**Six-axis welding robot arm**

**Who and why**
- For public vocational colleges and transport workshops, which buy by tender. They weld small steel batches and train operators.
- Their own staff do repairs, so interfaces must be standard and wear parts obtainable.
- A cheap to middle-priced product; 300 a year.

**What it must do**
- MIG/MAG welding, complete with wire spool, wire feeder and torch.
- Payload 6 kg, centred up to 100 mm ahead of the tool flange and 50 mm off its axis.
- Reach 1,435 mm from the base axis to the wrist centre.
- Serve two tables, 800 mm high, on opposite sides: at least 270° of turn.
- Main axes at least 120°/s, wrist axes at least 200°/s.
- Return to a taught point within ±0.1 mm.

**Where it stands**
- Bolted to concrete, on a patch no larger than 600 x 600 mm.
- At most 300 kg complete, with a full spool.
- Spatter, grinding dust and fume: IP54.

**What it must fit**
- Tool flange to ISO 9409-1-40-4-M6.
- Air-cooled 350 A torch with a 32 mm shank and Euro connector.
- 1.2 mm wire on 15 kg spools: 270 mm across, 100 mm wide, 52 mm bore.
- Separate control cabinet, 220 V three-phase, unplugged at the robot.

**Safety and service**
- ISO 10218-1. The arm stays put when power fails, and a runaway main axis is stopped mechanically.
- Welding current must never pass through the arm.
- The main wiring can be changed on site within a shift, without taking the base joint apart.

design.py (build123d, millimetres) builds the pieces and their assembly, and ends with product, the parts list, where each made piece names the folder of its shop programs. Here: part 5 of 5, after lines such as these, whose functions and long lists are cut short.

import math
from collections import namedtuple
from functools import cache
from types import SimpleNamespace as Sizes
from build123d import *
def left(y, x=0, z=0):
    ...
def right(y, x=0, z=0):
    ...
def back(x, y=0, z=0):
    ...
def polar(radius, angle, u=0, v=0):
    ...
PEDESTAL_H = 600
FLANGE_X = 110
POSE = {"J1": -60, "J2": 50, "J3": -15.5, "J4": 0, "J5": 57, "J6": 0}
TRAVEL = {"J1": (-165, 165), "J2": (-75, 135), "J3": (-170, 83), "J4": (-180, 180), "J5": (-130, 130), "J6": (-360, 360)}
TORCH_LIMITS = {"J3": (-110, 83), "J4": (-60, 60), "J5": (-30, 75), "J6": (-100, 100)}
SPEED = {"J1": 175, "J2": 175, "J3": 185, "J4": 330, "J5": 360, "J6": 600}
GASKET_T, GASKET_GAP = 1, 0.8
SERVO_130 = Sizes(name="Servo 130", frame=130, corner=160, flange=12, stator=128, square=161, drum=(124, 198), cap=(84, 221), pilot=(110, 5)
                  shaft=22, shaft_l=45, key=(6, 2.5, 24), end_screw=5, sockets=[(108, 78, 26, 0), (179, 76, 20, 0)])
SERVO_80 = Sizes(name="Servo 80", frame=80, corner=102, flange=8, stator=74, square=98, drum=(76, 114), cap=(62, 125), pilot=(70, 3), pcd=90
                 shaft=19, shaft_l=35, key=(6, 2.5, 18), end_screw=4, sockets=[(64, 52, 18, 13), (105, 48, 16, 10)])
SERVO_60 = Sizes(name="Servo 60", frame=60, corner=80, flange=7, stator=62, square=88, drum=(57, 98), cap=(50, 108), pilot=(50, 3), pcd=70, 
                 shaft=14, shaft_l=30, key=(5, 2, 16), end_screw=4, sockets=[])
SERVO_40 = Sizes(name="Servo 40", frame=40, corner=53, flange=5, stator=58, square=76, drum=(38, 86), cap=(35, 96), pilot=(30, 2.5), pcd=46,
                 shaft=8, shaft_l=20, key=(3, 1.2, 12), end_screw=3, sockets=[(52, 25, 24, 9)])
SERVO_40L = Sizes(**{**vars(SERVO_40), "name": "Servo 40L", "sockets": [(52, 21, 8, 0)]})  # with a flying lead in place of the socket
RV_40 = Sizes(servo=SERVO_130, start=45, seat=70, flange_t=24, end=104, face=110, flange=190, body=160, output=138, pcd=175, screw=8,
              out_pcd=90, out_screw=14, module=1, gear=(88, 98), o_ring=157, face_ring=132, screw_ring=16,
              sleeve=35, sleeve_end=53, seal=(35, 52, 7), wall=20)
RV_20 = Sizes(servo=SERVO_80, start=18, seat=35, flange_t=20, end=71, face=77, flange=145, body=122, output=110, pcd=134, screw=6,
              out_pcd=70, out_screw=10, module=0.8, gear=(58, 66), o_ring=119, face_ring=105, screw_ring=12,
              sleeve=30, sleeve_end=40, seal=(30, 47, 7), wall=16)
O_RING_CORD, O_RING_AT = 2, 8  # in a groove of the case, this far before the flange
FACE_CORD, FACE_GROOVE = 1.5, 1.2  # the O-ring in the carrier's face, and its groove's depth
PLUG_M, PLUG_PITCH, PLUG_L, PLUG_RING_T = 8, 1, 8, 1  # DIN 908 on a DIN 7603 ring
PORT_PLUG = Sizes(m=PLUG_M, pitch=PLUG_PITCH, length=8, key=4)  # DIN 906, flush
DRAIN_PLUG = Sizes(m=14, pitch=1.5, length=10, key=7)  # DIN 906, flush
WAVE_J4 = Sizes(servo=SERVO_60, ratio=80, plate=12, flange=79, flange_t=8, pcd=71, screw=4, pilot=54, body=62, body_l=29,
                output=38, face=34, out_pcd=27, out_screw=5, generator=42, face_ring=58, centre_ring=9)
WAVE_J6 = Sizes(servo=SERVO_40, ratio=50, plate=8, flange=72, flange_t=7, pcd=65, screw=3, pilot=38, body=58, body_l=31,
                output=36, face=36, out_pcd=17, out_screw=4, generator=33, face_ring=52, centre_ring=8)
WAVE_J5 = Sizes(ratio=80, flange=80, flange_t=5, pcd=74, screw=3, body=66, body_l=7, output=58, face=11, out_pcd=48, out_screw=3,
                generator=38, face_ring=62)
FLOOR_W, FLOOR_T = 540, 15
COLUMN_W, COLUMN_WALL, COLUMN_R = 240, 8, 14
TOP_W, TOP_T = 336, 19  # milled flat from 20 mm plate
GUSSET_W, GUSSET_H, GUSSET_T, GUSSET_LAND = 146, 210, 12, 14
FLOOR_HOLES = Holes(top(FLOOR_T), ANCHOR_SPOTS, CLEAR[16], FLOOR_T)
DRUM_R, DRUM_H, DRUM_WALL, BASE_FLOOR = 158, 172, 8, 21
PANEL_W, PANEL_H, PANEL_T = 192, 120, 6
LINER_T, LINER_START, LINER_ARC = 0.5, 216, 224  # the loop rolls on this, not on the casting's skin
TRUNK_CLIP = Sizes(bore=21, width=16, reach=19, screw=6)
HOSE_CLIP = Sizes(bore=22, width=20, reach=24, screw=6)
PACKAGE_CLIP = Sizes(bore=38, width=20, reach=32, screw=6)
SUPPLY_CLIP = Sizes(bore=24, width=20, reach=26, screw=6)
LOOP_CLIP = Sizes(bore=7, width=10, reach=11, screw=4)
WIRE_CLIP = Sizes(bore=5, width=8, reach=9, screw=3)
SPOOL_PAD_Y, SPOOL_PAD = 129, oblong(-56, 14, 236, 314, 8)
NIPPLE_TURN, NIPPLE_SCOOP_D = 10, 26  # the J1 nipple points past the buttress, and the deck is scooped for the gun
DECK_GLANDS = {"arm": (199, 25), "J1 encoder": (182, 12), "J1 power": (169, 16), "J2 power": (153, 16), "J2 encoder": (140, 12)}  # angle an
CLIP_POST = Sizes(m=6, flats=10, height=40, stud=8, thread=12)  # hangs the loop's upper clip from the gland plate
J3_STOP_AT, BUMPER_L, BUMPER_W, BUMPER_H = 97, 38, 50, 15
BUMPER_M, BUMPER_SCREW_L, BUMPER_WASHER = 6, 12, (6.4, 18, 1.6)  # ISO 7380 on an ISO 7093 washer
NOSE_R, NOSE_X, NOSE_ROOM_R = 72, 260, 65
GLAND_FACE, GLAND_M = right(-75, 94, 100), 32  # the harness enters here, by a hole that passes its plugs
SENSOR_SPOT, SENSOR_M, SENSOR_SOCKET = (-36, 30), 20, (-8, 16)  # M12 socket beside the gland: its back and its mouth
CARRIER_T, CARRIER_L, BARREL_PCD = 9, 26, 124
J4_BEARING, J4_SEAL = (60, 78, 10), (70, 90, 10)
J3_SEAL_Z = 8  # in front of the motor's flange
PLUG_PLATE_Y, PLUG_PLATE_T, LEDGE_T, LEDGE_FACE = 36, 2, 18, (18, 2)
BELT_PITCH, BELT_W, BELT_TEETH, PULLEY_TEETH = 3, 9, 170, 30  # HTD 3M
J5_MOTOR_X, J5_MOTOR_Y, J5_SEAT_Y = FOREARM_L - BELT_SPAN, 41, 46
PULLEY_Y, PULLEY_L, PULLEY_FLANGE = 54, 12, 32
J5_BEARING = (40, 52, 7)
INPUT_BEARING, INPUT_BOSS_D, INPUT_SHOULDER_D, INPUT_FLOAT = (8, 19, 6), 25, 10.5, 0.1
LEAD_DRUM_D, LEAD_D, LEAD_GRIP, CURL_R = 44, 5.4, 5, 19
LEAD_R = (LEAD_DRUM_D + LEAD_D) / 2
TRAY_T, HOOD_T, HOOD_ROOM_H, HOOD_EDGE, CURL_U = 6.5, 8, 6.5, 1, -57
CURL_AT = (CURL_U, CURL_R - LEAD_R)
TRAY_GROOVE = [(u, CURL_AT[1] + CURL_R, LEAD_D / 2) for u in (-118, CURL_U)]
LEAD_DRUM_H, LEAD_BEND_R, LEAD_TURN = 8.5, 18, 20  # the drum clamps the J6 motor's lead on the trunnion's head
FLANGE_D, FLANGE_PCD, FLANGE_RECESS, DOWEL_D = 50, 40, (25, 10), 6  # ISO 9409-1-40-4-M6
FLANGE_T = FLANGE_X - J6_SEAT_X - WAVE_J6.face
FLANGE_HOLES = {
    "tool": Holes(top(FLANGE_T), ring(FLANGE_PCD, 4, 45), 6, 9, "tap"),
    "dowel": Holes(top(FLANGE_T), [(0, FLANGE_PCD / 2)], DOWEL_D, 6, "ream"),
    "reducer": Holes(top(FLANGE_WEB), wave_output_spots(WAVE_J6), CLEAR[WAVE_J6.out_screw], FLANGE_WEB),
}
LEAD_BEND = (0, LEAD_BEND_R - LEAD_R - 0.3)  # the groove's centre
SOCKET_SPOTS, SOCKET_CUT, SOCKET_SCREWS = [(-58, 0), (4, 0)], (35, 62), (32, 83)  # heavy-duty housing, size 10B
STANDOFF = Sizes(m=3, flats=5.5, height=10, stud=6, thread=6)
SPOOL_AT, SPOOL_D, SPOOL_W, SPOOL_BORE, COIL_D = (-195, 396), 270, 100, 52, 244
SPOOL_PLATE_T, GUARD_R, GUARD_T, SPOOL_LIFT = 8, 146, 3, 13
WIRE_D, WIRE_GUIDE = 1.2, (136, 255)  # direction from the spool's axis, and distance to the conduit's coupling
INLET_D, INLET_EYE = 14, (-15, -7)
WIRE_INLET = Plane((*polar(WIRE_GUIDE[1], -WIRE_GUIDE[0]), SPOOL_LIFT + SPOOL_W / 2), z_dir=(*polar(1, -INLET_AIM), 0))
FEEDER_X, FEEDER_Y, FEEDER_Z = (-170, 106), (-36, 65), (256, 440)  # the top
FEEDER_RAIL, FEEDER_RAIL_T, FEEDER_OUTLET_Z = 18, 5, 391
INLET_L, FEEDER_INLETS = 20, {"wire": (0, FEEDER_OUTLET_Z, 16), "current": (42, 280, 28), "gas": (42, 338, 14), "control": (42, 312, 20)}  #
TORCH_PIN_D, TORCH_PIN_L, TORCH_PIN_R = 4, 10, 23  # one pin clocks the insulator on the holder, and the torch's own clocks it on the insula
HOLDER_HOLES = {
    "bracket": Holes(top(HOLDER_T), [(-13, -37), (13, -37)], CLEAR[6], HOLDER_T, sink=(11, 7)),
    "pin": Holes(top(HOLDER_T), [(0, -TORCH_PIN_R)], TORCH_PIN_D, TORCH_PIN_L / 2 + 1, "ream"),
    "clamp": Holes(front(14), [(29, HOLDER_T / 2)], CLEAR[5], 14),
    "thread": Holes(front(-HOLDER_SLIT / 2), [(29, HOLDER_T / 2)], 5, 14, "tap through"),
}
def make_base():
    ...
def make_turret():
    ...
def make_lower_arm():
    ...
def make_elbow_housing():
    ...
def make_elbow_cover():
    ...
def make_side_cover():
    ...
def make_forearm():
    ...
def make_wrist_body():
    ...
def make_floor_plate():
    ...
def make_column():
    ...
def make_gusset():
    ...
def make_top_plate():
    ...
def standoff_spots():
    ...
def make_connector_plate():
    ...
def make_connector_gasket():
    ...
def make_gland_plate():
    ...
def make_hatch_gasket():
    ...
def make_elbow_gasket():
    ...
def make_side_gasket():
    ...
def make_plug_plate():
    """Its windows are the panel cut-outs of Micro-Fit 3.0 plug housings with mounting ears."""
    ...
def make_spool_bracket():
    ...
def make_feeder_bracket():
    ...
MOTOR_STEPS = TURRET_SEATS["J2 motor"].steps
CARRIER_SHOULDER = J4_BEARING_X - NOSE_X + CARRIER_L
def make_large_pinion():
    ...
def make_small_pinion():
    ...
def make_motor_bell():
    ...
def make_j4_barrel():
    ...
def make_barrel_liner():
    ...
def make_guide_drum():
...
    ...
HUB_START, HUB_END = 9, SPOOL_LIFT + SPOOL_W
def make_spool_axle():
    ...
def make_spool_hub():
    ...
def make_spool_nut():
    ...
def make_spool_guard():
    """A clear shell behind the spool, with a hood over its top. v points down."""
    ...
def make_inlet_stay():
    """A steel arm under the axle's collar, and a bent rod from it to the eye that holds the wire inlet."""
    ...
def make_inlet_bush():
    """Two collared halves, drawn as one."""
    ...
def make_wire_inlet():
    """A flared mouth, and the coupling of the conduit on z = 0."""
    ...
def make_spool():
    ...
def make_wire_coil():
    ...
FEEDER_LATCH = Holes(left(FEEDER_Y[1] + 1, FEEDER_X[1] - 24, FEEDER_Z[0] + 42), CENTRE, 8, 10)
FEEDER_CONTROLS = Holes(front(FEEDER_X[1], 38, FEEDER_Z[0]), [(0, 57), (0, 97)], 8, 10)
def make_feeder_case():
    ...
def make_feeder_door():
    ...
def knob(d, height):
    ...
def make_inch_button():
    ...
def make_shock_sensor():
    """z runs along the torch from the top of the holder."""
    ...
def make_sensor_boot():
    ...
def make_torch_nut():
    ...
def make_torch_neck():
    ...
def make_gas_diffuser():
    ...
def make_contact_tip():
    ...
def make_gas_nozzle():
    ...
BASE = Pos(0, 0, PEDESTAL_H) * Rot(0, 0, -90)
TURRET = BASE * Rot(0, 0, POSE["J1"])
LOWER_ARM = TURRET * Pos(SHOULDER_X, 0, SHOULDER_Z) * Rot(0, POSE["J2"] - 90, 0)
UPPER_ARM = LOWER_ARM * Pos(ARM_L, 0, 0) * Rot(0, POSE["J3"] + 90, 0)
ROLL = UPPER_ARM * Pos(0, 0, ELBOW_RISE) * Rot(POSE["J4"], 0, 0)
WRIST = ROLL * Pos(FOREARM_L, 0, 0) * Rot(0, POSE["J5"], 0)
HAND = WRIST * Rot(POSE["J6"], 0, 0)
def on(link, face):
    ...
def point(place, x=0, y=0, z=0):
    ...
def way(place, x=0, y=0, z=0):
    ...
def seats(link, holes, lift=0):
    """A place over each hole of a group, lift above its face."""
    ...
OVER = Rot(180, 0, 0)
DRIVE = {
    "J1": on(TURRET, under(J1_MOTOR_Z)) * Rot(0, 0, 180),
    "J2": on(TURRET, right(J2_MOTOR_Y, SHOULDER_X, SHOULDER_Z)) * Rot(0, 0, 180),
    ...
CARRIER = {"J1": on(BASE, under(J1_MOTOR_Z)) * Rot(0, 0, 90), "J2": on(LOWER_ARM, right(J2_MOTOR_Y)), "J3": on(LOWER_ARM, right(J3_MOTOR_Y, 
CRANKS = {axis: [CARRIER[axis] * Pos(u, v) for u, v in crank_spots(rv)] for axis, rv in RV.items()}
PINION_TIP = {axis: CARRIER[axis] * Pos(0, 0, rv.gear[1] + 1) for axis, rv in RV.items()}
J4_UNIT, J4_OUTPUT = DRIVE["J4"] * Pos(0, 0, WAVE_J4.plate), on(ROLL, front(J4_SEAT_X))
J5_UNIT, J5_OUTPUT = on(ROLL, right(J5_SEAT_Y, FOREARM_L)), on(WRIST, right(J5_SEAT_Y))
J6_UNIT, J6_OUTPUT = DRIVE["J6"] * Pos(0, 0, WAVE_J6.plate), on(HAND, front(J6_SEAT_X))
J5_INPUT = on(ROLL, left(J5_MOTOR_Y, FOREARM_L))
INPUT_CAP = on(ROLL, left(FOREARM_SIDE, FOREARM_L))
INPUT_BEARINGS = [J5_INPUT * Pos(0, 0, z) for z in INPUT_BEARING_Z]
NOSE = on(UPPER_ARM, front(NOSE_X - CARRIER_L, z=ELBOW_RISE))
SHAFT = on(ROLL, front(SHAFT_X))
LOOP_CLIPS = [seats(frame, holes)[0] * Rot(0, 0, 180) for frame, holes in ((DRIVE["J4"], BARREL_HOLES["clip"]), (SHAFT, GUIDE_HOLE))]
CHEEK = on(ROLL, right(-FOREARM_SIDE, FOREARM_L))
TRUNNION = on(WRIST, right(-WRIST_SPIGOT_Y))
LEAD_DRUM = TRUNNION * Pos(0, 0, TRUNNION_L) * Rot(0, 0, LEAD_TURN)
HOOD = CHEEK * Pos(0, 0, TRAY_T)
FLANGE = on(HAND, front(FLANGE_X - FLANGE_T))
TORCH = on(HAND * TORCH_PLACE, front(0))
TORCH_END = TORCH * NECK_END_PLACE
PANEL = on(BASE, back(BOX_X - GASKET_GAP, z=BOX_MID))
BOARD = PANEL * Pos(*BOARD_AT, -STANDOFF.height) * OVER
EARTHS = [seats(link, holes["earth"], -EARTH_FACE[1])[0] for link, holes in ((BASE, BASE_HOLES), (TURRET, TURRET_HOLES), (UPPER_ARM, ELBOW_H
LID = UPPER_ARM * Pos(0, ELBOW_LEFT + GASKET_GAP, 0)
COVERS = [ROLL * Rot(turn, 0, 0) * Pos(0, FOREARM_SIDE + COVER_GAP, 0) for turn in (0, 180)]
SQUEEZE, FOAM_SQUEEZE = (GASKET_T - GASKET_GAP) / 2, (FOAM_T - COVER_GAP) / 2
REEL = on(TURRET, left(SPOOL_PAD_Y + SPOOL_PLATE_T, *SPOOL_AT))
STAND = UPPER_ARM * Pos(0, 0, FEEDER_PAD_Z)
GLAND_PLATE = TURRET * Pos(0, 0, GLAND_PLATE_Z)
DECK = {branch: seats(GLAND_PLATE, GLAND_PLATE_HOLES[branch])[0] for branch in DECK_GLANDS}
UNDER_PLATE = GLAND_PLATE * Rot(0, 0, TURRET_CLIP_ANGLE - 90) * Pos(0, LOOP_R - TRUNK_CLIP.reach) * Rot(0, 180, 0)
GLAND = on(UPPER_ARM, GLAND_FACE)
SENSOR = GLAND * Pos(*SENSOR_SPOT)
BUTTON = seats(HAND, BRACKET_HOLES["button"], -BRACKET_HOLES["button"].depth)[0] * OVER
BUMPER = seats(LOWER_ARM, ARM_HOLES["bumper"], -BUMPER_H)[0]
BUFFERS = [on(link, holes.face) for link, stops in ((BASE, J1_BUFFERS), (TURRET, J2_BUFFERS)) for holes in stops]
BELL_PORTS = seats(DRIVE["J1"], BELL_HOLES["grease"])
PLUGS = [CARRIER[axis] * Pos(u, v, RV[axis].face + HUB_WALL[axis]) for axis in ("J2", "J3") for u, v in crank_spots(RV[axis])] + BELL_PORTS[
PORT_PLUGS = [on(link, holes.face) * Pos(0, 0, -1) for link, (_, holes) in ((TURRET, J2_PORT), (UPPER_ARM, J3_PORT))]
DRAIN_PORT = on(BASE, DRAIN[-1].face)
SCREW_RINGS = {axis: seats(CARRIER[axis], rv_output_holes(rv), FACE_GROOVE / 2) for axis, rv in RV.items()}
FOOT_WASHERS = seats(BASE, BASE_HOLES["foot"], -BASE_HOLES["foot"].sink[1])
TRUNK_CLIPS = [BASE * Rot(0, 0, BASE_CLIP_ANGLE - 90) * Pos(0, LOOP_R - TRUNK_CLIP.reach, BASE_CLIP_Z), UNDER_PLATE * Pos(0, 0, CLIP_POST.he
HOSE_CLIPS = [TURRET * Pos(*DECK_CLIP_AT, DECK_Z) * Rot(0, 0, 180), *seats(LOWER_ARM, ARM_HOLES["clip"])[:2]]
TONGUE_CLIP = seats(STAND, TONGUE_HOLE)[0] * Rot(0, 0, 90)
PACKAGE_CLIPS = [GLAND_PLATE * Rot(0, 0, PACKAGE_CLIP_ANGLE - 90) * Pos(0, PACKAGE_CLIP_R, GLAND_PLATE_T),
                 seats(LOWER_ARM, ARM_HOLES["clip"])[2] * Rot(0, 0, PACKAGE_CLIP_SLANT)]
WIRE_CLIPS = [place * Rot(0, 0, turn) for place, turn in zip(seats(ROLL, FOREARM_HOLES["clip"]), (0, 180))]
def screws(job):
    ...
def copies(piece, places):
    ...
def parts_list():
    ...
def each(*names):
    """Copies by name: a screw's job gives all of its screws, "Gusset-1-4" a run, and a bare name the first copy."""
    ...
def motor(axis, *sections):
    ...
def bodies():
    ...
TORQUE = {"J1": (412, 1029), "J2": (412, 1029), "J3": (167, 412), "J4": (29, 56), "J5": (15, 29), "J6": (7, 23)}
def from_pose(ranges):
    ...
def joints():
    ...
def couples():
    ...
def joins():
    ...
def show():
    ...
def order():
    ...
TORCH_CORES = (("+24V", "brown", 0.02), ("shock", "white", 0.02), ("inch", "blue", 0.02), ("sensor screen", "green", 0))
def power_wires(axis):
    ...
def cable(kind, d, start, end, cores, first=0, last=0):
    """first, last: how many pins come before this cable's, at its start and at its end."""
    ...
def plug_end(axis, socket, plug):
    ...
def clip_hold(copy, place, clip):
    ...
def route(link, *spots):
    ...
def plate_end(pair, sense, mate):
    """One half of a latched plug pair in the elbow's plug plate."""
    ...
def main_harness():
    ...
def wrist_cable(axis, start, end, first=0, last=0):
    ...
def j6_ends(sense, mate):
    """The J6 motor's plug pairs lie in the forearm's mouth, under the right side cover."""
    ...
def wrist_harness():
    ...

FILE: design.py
def j6_lead():
    """It lies in one plane in its cassette, where J5 only rolls it on the drum's radius."""
    wound = 180 + POSE["J5"] - LEAD_TURN
    bend_u = CURL_U - 4 - LEAD_R * math.radians(TRAVEL["J5"][1] - POSE["J5"]) / 2
    spots = [polar(LEAD_R, 90 - wound * k / 6) for k in range(6, -1, -1)] + [(bend_u / 2, LEAD_R)] + [polar(LEAD_R, angle, bend_u) for angle in range(90, 271, 45)]
    curl = [(*polar(CURL_R, 45 * k - 90, *CURL_AT), LEAD_D / 2 + TRAY_T * drop) for k, drop in enumerate((0.9, 0.5, 0.1, 0), 1)]
    clamp = (CURL_U - 30, TRAY_GROOVE[0][1], LEAD_GRIP / 2)
    return {
        "name": "J6 lead", "after": "J6 case screw-1", "cables": [wrist_cable("J6", "J6 encoder", "J6", last=7)],
        "wires": [[net, f"J6 power.{n}", f"J6.{n}", size, amps] for n, (net, size, amps) in enumerate(power_wires("J6"), 1)],
        "ends": {"J6": {**plug_end("J6", 0, "lead"), "pitch": 0.4}, **j6_ends(1, "Wrist")},
        "holds": {"drum": {"by": "Lead drum-1", "at": point(LEAD_DRUM, *polar(LEAD_BEND_R, 170, *LEAD_BEND), LEAD_GRIP / 2), "along": way(LEAD_DRUM, *polar(1, 260)),
                           "after": "Lead drum-1"},
                  "hood": {"by": "Cassette hood-1", "at": point(HOOD, *polar(CURL_R, -85, *CURL_AT), LEAD_GRIP / 2), "along": way(HOOD, *polar(1, 5)),
                           "after": "Cassette hood-1"},
                  "tray": {"by": "Cassette tray-1", "at": point(CHEEK, *clamp), "along": way(CHEEK, x=-1), "after": "Cassette tray-1"}},
        "runs": [{"via": ["J6", 63, *route(WRIST, (3, -38, 4), (-3, -54, 5)), "drum", 295, *route(HOOD, *[(u, v, HOOD_ROOM_H / 2) for u, v in spots]),
                          "hood", 89, *route(CHEEK, *curl), "tray"], "cover": "sleeve"}, ["tray", 60, "J6 power"], ["tray", 54, "J6 encoder"]],
    }


def torch_harnesses():
    """The sensor's lead hangs from the torch's connector in a loop behind the forearm; a short one joins the inch button to the sensor."""
    loop = route(UPPER_ARM, (300, -105, 115), (355, -130, 30), (330, -145, -60), (253, -155, -88), (180, -165, -55), (125, -180, 30), (75, -185, 112))
    return [
        {"name": "Socket leads", "after": "Sensor socket-1",
         "runs": [{"via": ["socket", 205, *route(UPPER_ARM, (56, -42, 120), (36, -22, 102), (-20, -15, 106), (-55, 5, 122)), "sensor"], "cover": "sleeve"}],
         "ends": {"socket": {"on": "Sensor socket-1", "by": "lead", "at": point(SENSOR, z=SENSOR_SOCKET[0]), "out": way(SENSOR, z=-1), "row": way(SENSOR, x=1)},
                  "sensor": plate_end("sensor", -1, "Main")},
         "wires": [[net, f"socket.{n}", f"sensor.{n}", f"AWG24 {colour}", amps] for n, (net, colour, amps) in enumerate(TORCH_CORES, 1)]},
        {"name": "Sensor lead", "runs": [["torch", 230, "nose", 770, *loop, "elbow"]],
         "holds": {"nose": {"by": "tape", "on": "Elbow housing-1", "at": point(ROLL, 215, *polar(NOSE_R + 2.6, 150)), "along": way(ROLL, 1.2, *polar(1, 240))}},
         "ends": {"torch": {"on": "Feeder case-1", "by": "lead", "at": point(UPPER_ARM, FEEDER_X[1] + 26, 0, FEEDER_OUTLET_Z - 19.5), "out": way(UPPER_ARM, z=-1)},
                  "elbow": {"on": "Sensor socket-1", "by": "M12 4", "at": point(SENSOR, z=SENSOR_SOCKET[1]), "out": way(SENSOR, z=1), "row": way(SENSOR, x=1)}},
         "cables": [cable("3x0.25 screened robot cable", 5, "torch", "elbow", TORCH_CORES)]},
        {"name": "Button lead", "runs": [{"via": ["button", 150, *route(TORCH, (28, -55, -20), (26, -62, 25), (6, -54, 50)), "sensor"], "cover": "sleeve"}],
         "ends": {"button": {"on": "Inch button-1", "by": "lead", "at": point(BUTTON, 0, -9, 3), "out": way(BUTTON, y=-1), "row": way(BUTTON, x=1)},
                  "sensor": {"on": "Shock sensor-1", "by": "solder", "at": point(TORCH, 0, -33, 52), "out": way(TORCH, y=-1), "row": way(TORCH, x=1)}},
         "wires": [[net, f"button.{n}", f"sensor.{n}", f"AWG24 PTFE {colour}", amps] for n, (net, colour, amps) in enumerate(TORCH_CORES[::2], 1)]},
    ]


def supply_harness():
    """The welding set's hose package: from the floor to the turret, up the lower arm, and in a free bow to the feeder's rear."""
    def feeder_end(name, by):
        place = on(UPPER_ARM, back(FEEDER_X[0] - INLET_L, *FEEDER_INLETS[name][:2]))
        return {"on": "Feeder case-1", "by": by, "at": point(place), "out": way(place, z=1), "row": way(place, x=1)}

    rising = route(Pos(), (470, 490, 25), (575, 320, 215), (535, 215, 585), (470, 150, 800), (340, 80, 900))
    return {
        "name": "Welding supply",
        "ends": {"set": {"by": "open", "body": "base", "at": [200, 770, PACKAGE_CLIP.bore / 2], "out": [0.7, -0.7, 0.4]},
                 "current": feeder_end("current", "mould"),  # a twist-lock welding plug, EN 60974-12
                 "gas": feeder_end("gas", "fitting"), "control": feeder_end("control", "M17 7")},
        "holds": {**{name: clip_hold(f"Package clip-{k}", PACKAGE_CLIPS[k - 1], PACKAGE_CLIP) for k, name in enumerate(("turret", "arm"), 1)},
                  "feeder": clip_hold("Supply clip-1", TONGUE_CLIP, SUPPLY_CLIP)},
        "runs": [{"via": ["set", 1740, *rising, "turret"], "cover": "conduit 28"},
                 {"via": ["turret", 790, *route(TURRET, (-30, -205, 290), (110, -225, 390), (240, -215, 500)), *route(LOWER_ARM, (275, -180, -25)), "arm"], "cover": "conduit 28"},
                 {"via": ["arm", 1200, *route(UPPER_ARM, (-260, -110, -240), (-380, 50, -120), (-360, 240, 100)), "feeder"], "cover": "sleeve"},
                 *[["feeder", length, name] for name, length in (("current", 136), ("gas", 160), ("control", 117))]],
        "cables": [{"kind": "70 mm2 torsion robot cable for welding current", "d": 16, "from": "set", "to": "current"}, {"kind": "black PU hose 8x5", "d": 8, "from": "set", "to": "gas"},
                   {"kind": "7x0.75 robot cable", "d": 8, "from": "set", "to": "control", "amps": 4}],
    }


def hose(d, finish, *stations):
    """stations: (body, frame, spot, heading)."""
    return {"d": d, "finish": finish, "through": [[body, point(frame, *spot), way(frame, *heading)] for body, frame, spot, heading in stations]}


def bowden_hoses():
    """The welding wire is pushed through these: from the feeder to the torch, and from the spool to the feeder. It runs bare from the coil to the inlet."""
    # The first comes with the torch, and carries the welding current, the gas and three sensor wires round its liner
    inlet, leaving = on(REEL, WIRE_INLET), -WIRE_GUIDE[0] - math.degrees(math.acos(COIL_D / 2 / WIRE_GUIDE[1]))
    return [
        hose(32, "black rubber", ("elbow", UPPER_ARM, (FEEDER_X[1] + 34, 0, FEEDER_OUTLET_Z), (1, 0, 0)), ("elbow", UPPER_ARM, (490, 0, 398), (1, 0, 0)),
             ("forearm", UPPER_ARM, (700, 0, 322), (0.65, 0, -0.75)), ("hand", TORCH, (0, 0, -32), (0, 0, 1))),
        # The conduit is 1,900 long, and its ends are 1,600 apart at most.
        hose(9, "black plastic", ("turret", inlet, (0, 0, 0), (0, 0, 1)), ("turret", TURRET, (-460, 155, 775), (-0.25, -0.5, 0.85)),
             ("turret", TURRET, (-325, -205, 1045), (0.7, -0.6, 0.35)), ("elbow", UPPER_ARM, (-765, -305, -115), (0.5, -0.05, 0.9)),
             ("elbow", UPPER_ARM, (-500, -115, 295), (0.65, 0.5, 0.55)), ("elbow", UPPER_ARM, (FEEDER_X[0] - INLET_L, 0, FEEDER_OUTLET_Z), (1, 0, 0))),
        hose(WIRE_D, "copper", ("turret", REEL, (*polar((COIL_D + WIRE_D) / 2, leaving), WIRE_INLET.origin.Z), (*polar(1, leaving + 90), 0)),
             ("turret", inlet, (0, 0, INLET_EYE[0]), (0, 0, 1))),
    ]


if __name__ == "__main__":
    LARGE = DRIVE["J1"], DRIVE["J2"]
    assembly = Compound(children=[
        Pos(0, 0, 0) * make_floor_plate(),  # Floor plate-1
        Pos(0, 0, FLOOR_T) * make_column(),  # Column-1
        *copies(make_gusset(), [on(Rot(0, 0, 90 * k), right(GUSSET_T / 2, COLUMN_W / 2, FLOOR_T)) for k in range(4)]),  # Gusset
        Pos(0, 0, PEDESTAL_H - TOP_T) * make_top_plate(),  # Top plate-1
        *copies(make_anchor(), seats(Pos(), FLOOR_HOLES)),  # Anchor
        BASE * make_base(),  # Base-1
        PANEL * Pos(0, 0, SQUEEZE - GASKET_T) * make_connector_gasket(),  # Connector gasket-1
        PANEL * make_connector_plate(),  # Connector plate-1
        *copies(make_panel_socket(), [PANEL * Pos(u, v, PANEL_T) for u, v in SOCKET_SPOTS]),  # Panel socket
        *copies(standoff(STANDOFF), [PANEL * Pos(u, v) * OVER for u, v in standoff_spots()]),  # Standoff
        *copies(make_earth_lock_washer(), EARTHS),  # Earth lock washer
        BOARD * make_battery_board(),  # Battery board-1
        TURRET * make_turret(),  # Turret-1
        GLAND_PLATE * Pos(0, 0, SQUEEZE - GASKET_T) * make_hatch_gasket(),  # Hatch gasket-1
        GLAND_PLATE * make_gland_plate(),  # Gland plate-1
        UNDER_PLATE * standoff(CLIP_POST),  # Clip post-1
        DRIVE["J1"] * make_motor_bell(),  # Motor bell-1
        LOWER_ARM * make_lower_arm(),  # Lower arm-1
        UPPER_ARM * make_elbow_housing(),  # Elbow housing-1

        on(UPPER_ARM, right(PLUG_PLATE_Y + PLUG_PLATE_T)) * make_plug_plate(),  # Plug plate-1
        on(LID, right(SQUEEZE)) * make_elbow_gasket(),  # Elbow gasket-1
        LID * make_elbow_cover(),  # Elbow cover-1
        DRIVE["J4"] * make_j4_barrel(),  # J4 barrel-1
        NOSE * make_bearing_carrier(),  # Bearing carrier-1
        SHAFT * make_j4_shaft(),  # J4 shaft-1
        SHAFT * make_guide_drum(),  # Guide drum-1
        DRIVE["J4"] * make_barrel_liner(),  # Barrel liner-1
        ROLL * make_forearm(),  # Forearm-1
        *copies(make_side_gasket(), [on(cover, right(FOAM_SQUEEZE)) for cover in COVERS]),  # Side gasket
        *copies(make_side_cover(), COVERS),  # Side cover
        DRIVE["J5"] * make_j5_motor_plate(),  # J5 motor plate-1
        CHEEK * make_bearing_retainer(),  # Bearing retainer-1
        WRIST * make_wrist_body(),  # Wrist body-1
        TRUNNION * make_trunnion(),  # Trunnion-1
        LEAD_DRUM * make_lead_drum(),  # Lead drum-1
        CHEEK * make_cassette_tray(),  # Cassette tray-1
        HOOD * make_cassette_hood(),  # Cassette hood-1
        INPUT_CAP * make_input_cap(),  # Input cap-1
        DRIVE["J6"] * make_j6_motor_plate(),  # J6 motor plate-1
        FLANGE * make_tool_flange(),  # Tool flange-1
        *copies(servo_section(SERVO_130, "stator"), LARGE),  # Servo 130 stator
        *copies(servo_section(SERVO_130, "brake"), LARGE),  # Servo 130 brake
        *copies(servo_section(SERVO_130, "encoder"), LARGE),  # Servo 130 encoder
        *copies(servo_rotor(SERVO_130), (CARRIER["J1"], CARRIER["J2"])),  # Servo 130 rotor
        DRIVE["J3"] * servo_section(SERVO_80, "stator"),  # Servo 80 stator-1
        DRIVE["J3"] * servo_section(SERVO_80, "brake"),  # Servo 80 brake-1
        DRIVE["J3"] * servo_section(SERVO_80, "encoder"),  # Servo 80 encoder-1
        CARRIER["J3"] * servo_rotor(SERVO_80),  # Servo 80 rotor-1
        DRIVE["J4"] * servo_section(SERVO_60, "stator"),  # Servo 60 stator-1
        DRIVE["J4"] * servo_section(SERVO_60, "brake"),  # Servo 60 brake-1
        DRIVE["J4"] * servo_section(SERVO_60, "encoder"),  # Servo 60 encoder-1
        DRIVE["J4"] * servo_rotor(SERVO_60),  # Servo 60 rotor-1
        DRIVE["J5"] * servo_section(SERVO_40, "stator"),  # Servo 40 stator-1
        DRIVE["J5"] * servo_section(SERVO_40, "brake"),  # Servo 40 brake-1
        DRIVE["J5"] * servo_section(SERVO_40, "encoder"),  # Servo 40 encoder-1
        DRIVE["J5"] * servo_rotor(SERVO_40),  # Servo 40 rotor-1
        DRIVE["J6"] * servo_section(SERVO_40L, "stator"),  # Servo 40L stator-1
        DRIVE["J6"] * servo_section(SERVO_40L, "brake"),  # Servo 40L brake-1
        DRIVE["J6"] * servo_section(SERVO_40L, "encoder"),  # Servo 40L encoder-1
        DRIVE["J6"] * servo_rotor(SERVO_40L),  # Servo 40L rotor-1
        *copies(make_large_pinion(), (CARRIER["J1"], CARRIER["J2"])),  # Large pinion
        *copies(pinion_ring(SERVO_130), (PINION_TIP["J1"], PINION_TIP["J2"])),  # Large pinion ring
        *copies(rv_case(RV_40), LARGE),  # RV40 case
        *copies(rv_carrier(RV_40), (CARRIER["J1"], CARRIER["J2"])),  # RV40 carrier
        *copies(rv_crank(RV_40), CRANKS["J1"] + CRANKS["J2"]),  # RV40 crank gear
        *copies(o_ring(RV_40.o_ring, O_RING_CORD), [place * Pos(0, 0, RV_40.seat - O_RING_AT) for place in LARGE]),  # RV40 O ring
        *copies(lip_seal(RV_40.seal), [place * Pos(0, 0, MOTOR_STEPS[1][1] - RV_40.seal[2]) for place in LARGE]),  # Large pinion seal
        CARRIER["J3"] * make_small_pinion(),  # Small pinion-1
        PINION_TIP["J3"] * pinion_ring(SERVO_80),  # Small pinion ring-1
        DRIVE["J3"] * rv_case(RV_20),  # RV20 case-1
        CARRIER["J3"] * rv_carrier(RV_20),  # RV20 carrier-1
        *copies(rv_crank(RV_20), CRANKS["J3"]),  # RV20 crank gear
        DRIVE["J3"] * Pos(0, 0, RV_20.seat - O_RING_AT) * o_ring(RV_20.o_ring, O_RING_CORD),  # RV20 O ring-1
        *copies(o_ring(RV_40.face_ring, FACE_CORD), [CARRIER[axis] * Pos(0, 0, RV_40.face - FACE_GROOVE / 2) for axis in ("J1", "J2")]),  # RV40 face ring
        CARRIER["J3"] * Pos(0, 0, RV_20.face - FACE_GROOVE / 2) * o_ring(RV_20.face_ring, FACE_CORD),  # RV20 face ring-1
        DRIVE["J3"] * Pos(0, 0, J3_SEAL_Z) * lip_seal(RV_20.seal),  # Small pinion seal-1
        J4_UNIT * wave_housing(WAVE_J4),  # J4 reducer housing-1
        J4_OUTPUT * wave_output(WAVE_J4),  # J4 reducer output-1
        J4_UNIT * wave_generator(WAVE_J4),  # J4 wave generator-1
        NOSE * Pos(0, 0, CARRIER_SHOULDER) * bearing_ring(J4_BEARING, True),  # J4 bearing outer ring-1
        NOSE * Pos(0, 0, CARRIER_SHOULDER) * bearing_ring(J4_BEARING, False),  # J4 bearing inner ring-1
        NOSE * Pos(0, 0, CARRIER_L) * OVER * lip_seal(J4_SEAL),  # J4 seal-1
        J5_UNIT * make_j5_reducer_housing(),  # J5 reducer housing-1
        J5_OUTPUT * make_j5_reducer_output(),  # J5 reducer output-1
        J5_INPUT * make_j5_wave_generator(),  # J5 wave generator-1
        *copies(bearing_ring(INPUT_BEARING, True), INPUT_BEARINGS),  # Input bearing outer ring
        *copies(bearing_ring(INPUT_BEARING, False), INPUT_BEARINGS),  # Input bearing inner ring
        on(J5_INPUT, INPUT_KEY_SEAT) * make_pulley_key(),  # Pulley key-1
        *copies(make_pulley(), (DRIVE["J5"], J5_INPUT)),  # Pulley
        on(ROLL, left(PULLEY_Y + (PULLEY_L - BELT_W) / 2, J5_MOTOR_X)) * make_belt(),  # Belt-1
        CHEEK * OVER * bearing_ring(J5_BEARING, True),  # J5 bearing outer ring-1
        CHEEK * OVER * bearing_ring(J5_BEARING, False),  # J5 bearing inner ring-1
        J6_UNIT * wave_housing(WAVE_J6),  # J6 reducer housing-1
        J6_OUTPUT * wave_output(WAVE_J6),  # J6 reducer output-1
        J6_UNIT * wave_generator(WAVE_J6),  # J6 wave generator-1
        J4_UNIT * Pos(0, 0, FACE_GROOVE / 2) * o_ring(WAVE_J4.face_ring, FACE_CORD),  # J4 face ring-1
        INPUT_CAP * Pos(0, 0, -FACE_GROOVE / 2) * o_ring(WAVE_J5.face_ring, FACE_CORD),  # J5 face ring-1
        J6_UNIT * Pos(0, 0, FACE_GROOVE / 2) * o_ring(WAVE_J6.face_ring, FACE_CORD),  # J6 face ring-1
        J4_OUTPUT * Pos(0, 0, WAVE_J4.face - FACE_GROOVE / 2) * o_ring(WAVE_J4.centre_ring, FACE_CORD),  # J4 centre ring-1
        J6_OUTPUT * Pos(0, 0, WAVE_J6.face - FACE_GROOVE / 2) * o_ring(WAVE_J6.centre_ring, FACE_CORD),  # J6 centre ring-1
        BUMPER * make_bumper(),  # Bumper-1
        BUMPER * Pos(0, 0, BUMPER_H) * make_bumper_washer(),  # Bumper washer-1
        BUMPER * Pos(0, 0, BUMPER_H + BUMPER_WASHER[2]) * make_bumper_screw(),  # Bumper screw-1
        *copies(make_stop_buffer(), BUFFERS),  # Stop buffer
        BELL_PORTS[0] * Rot(0, 0, 90 - NIPPLE_TURN) * make_grease_nipple(),  # Grease nipple-1
        *copies(taper_plug(PORT_PLUG), PORT_PLUGS),  # Port plug
        DRAIN_PORT * taper_plug(DRAIN_PLUG),  # Drain plug-1
        *copies(make_grease_plug(), [place * Pos(0, 0, PLUG_RING_T) for place in PLUGS]),  # Grease plug
        *copies(make_plug_ring(), PLUGS),  # Plug ring
        *copies(o_ring(RV_40.screw_ring, FACE_CORD), SCREW_RINGS["J1"] + SCREW_RINGS["J2"]),  # RV40 screw ring
        *copies(o_ring(RV_20.screw_ring, FACE_CORD), SCREW_RINGS["J3"]),  # RV20 screw ring
        BASE * Pos(0, 0, DRUM_H) * make_skirt_seal(),  # Skirt seal-1
        BASE * Pos(0, 0, BASE_FLOOR) * Rot(0, 0, LINER_START) * make_floor_liner(),  # Floor liner-1
        BASE * Rot(0, 0, LINER_START) * make_wall_liner(),  # Wall liner-1
        *copies(make_foot_washer(), FOOT_WASHERS),  # Foot washer
        *copies(p_clip(TRUNK_CLIP), TRUNK_CLIPS),  # Trunk clip
        *copies(p_clip(HOSE_CLIP), HOSE_CLIPS),  # Hose clip
        TONGUE_CLIP * p_clip(SUPPLY_CLIP),  # Supply clip-1
        *copies(p_clip(PACKAGE_CLIP), PACKAGE_CLIPS),  # Package clip
        *copies(p_clip(WIRE_CLIP), WIRE_CLIPS),  # Wire clip
        *copies(p_clip(LOOP_CLIP), LOOP_CLIPS),  # Loop clip
        GLAND * gland(GLAND_M),  # Elbow gland-1
        DECK["arm"] * gland(DECK_GLANDS["arm"][1]),  # Conduit gland-1
        *copies(gland(DECK_GLANDS["J1 power"][1]), [DECK["J1 power"], DECK["J2 power"]]),  # Motor gland
        *copies(gland(DECK_GLANDS["J1 encoder"][1]), [DECK["J1 encoder"], DECK["J2 encoder"]]),  # Encoder gland
        SENSOR * make_sensor_socket(),  # Sensor socket-1
        on(TURRET, right(SPOOL_PAD_Y + SPOOL_PLATE_T)) * make_spool_bracket(),  # Spool bracket-1
        REEL * make_spool_axle(),  # Spool axle-1
        REEL * make_spool_guard(),  # Spool guard-1
        REEL * make_inlet_stay(),  # Inlet stay-1
        on(REEL, WIRE_INLET) * make_inlet_bush(),  # Inlet bush-1
        on(REEL, WIRE_INLET) * make_wire_inlet(),  # Wire inlet-1
        REEL * make_spool_hub(),  # Spool hub-1
        REEL * Pos(0, 0, SPOOL_LIFT) * make_spool(),  # Spool-1
        REEL * Pos(0, 0, SPOOL_LIFT) * make_wire_coil(),  # Wire coil-1
        REEL * Pos(0, 0, HUB_END) * make_spool_nut(),  # Spool nut-1
        STAND * make_feeder_bracket(),  # Feeder bracket-1
        UPPER_ARM * make_feeder_case(),  # Feeder case-1
        UPPER_ARM * make_feeder_door(),  # Feeder door-1
        on(UPPER_ARM, FEEDER_LATCH.face) * knob(20, 7),  # Feeder latch-1
        seats(UPPER_ARM, FEEDER_CONTROLS)[0] * knob(26, 14),  # Feeder button-1
        seats(UPPER_ARM, FEEDER_CONTROLS)[1] * knob(26, 16),  # Feeder knob-1
        FLANGE * Pos(0, FLANGE_PCD / 2, FLANGE_T - FLANGE_HOLES["dowel"].depth) * dowel(DOWEL_D, 12),  # Dowel-1
        HAND * make_torch_bracket(),  # Torch bracket-1
        BUTTON * make_inch_button(),  # Inch button-1
        TORCH * make_torch_holder(),  # Torch holder-1
        seats(TORCH, HOLDER_HOLES["pin"], -HOLDER_HOLES["pin"].depth)[0] * dowel(TORCH_PIN_D, TORCH_PIN_L),  # Torch pin-1
        TORCH * make_torch_insulator(),  # Torch insulator-1
        TORCH * make_shock_sensor(),  # Shock sensor-1
        TORCH * make_sensor_boot(),  # Sensor boot-1
        TORCH * make_torch_nut(),  # Torch nut-1
        TORCH * make_torch_neck(),  # Torch neck-1
        TORCH_END * make_gas_diffuser(),  # Gas diffuser-1
        TORCH_END * make_contact_tip(),  # Contact tip-1
        TORCH_END * make_gas_nozzle(),  # Gas nozzle-1
        *screws("Foot bolt"),  # Foot bolt
        *screws("J1 output screw"),  # J1 output screw
        *screws("J1 case screw"),  # J1 case screw
        *screws("J1 motor screw"),  # J1 motor screw
        *screws("J2 output screw"),  # J2 output screw
        *screws("J2 case screw"),  # J2 case screw
        *screws("J2 motor screw"),  # J2 motor screw
        *screws("J3 output screw"),  # J3 output screw
        *screws("J3 case screw"),  # J3 case screw
        *screws("J3 motor screw"),  # J3 motor screw
        *screws("Large pinion screw"),  # Large pinion screw
        *screws("Small pinion screw"),  # Small pinion screw
        *screws("J4 motor screw"),  # J4 motor screw
        *screws("J4 case screw"),  # J4 case screw
        *screws("J4 generator screw"),  # J4 generator screw
        *screws("J4 output screw"),  # J4 output screw
        *screws("Barrel screw"),  # Barrel screw
        *screws("Collar screw"),  # Collar screw
        *screws("J5 motor screw"),  # J5 motor screw
        *screws("Motor plate screw"),  # Motor plate screw
        *screws("Pulley screw"),  # Pulley screw
        *screws("J5 case screw"),  # J5 case screw
        *screws("J5 output screw"),  # J5 output screw
        *screws("Retainer screw"),  # Retainer screw
        *screws("Trunnion screw"),  # Trunnion screw
        *screws("Lead drum screw"),  # Lead drum screw
        *screws("Cassette screw"),  # Cassette screw
        *screws("Hood screw"),  # Hood screw
        *screws("J6 motor screw"),  # J6 motor screw
        *screws("J6 case screw"),  # J6 case screw
        *screws("J6 generator screw"),  # J6 generator screw
        *screws("J6 output screw"),  # J6 output screw
        *screws("Torch bracket screw"),  # Torch bracket screw
        *screws("Holder screw"),  # Holder screw
        *screws("Clamp screw"),  # Clamp screw
        *screws("Side cover screw"),  # Side cover screw
        *screws("Elbow cover screw"),  # Elbow cover screw
        *screws("Connector plate screw"),  # Connector plate screw
        *screws("Socket screw"),  # Socket screw
        *screws("Gland plate screw"),  # Gland plate screw
        *screws("Earth screw"),  # Earth screw
        *screws("Plug plate screw"),  # Plug plate screw
        *screws("Board screw"),  # Board screw
        *screws("Clip screw"),  # Clip screw
        *screws("Wire clip screw"),  # Wire clip screw
        *screws("Loop clip screw"),  # Loop clip screw
        *screws("Guide drum screw"),  # Guide drum screw
        *screws("Package screw"),  # Package screw
        *screws("Spool bracket screw"),  # Spool bracket screw
        *screws("Axle screw"),  # Axle screw
        *screws("Feeder bracket screw"),  # Feeder bracket screw
        *screws("Feeder screw"),  # Feeder screw
    ])
    product = {
        "name": "Six-axis welding robot on a pedestal",
        "yearly": 300,
        "pieces": parts_list(),
        "bodies": bodies(),
        "joins": joins(),
        "joints": joints(),
        "couples": couples(),
        "drives": [{"joint": axis, "by": motor(axis, "stator", "rotor"), "rated": rated, "peak": peak, "speed": SPEED[axis], "brake": True}
                   for axis, (rated, peak) in TORQUE.items()],
        "tools": [{"on": "Tool flange-1", "at": point(HAND, FLANGE_X), "payload_kg": 6, "limits": from_pose(TORCH_LIMITS)}],
        "harnesses": [main_harness(), wrist_harness(), j6_lead(), *torch_harnesses(), supply_harness()],
        "cables": bowden_hoses(),
        "order": order(),
        "show": show(),
        "stands": False,
        "mounted": each("Floor plate", "Anchor-1-8"),
        # The arm's 145 kg, plus estimates for the pedestal (92 kg) and for spool, feeder, torch and their brackets (30 kg).
        "spec": {"grams": 267000, "volts": 220, "ip": 54, "mates": [["Tool flange-1", f"PCD {FLANGE_PCD}"]],
                 "flows": [{"of": "argon", "bar": 0.2, "in": point(TORCH, z=-28), "out": point(TORCH_END, 5.5, 0, 88), "bore": 2}]},
    }
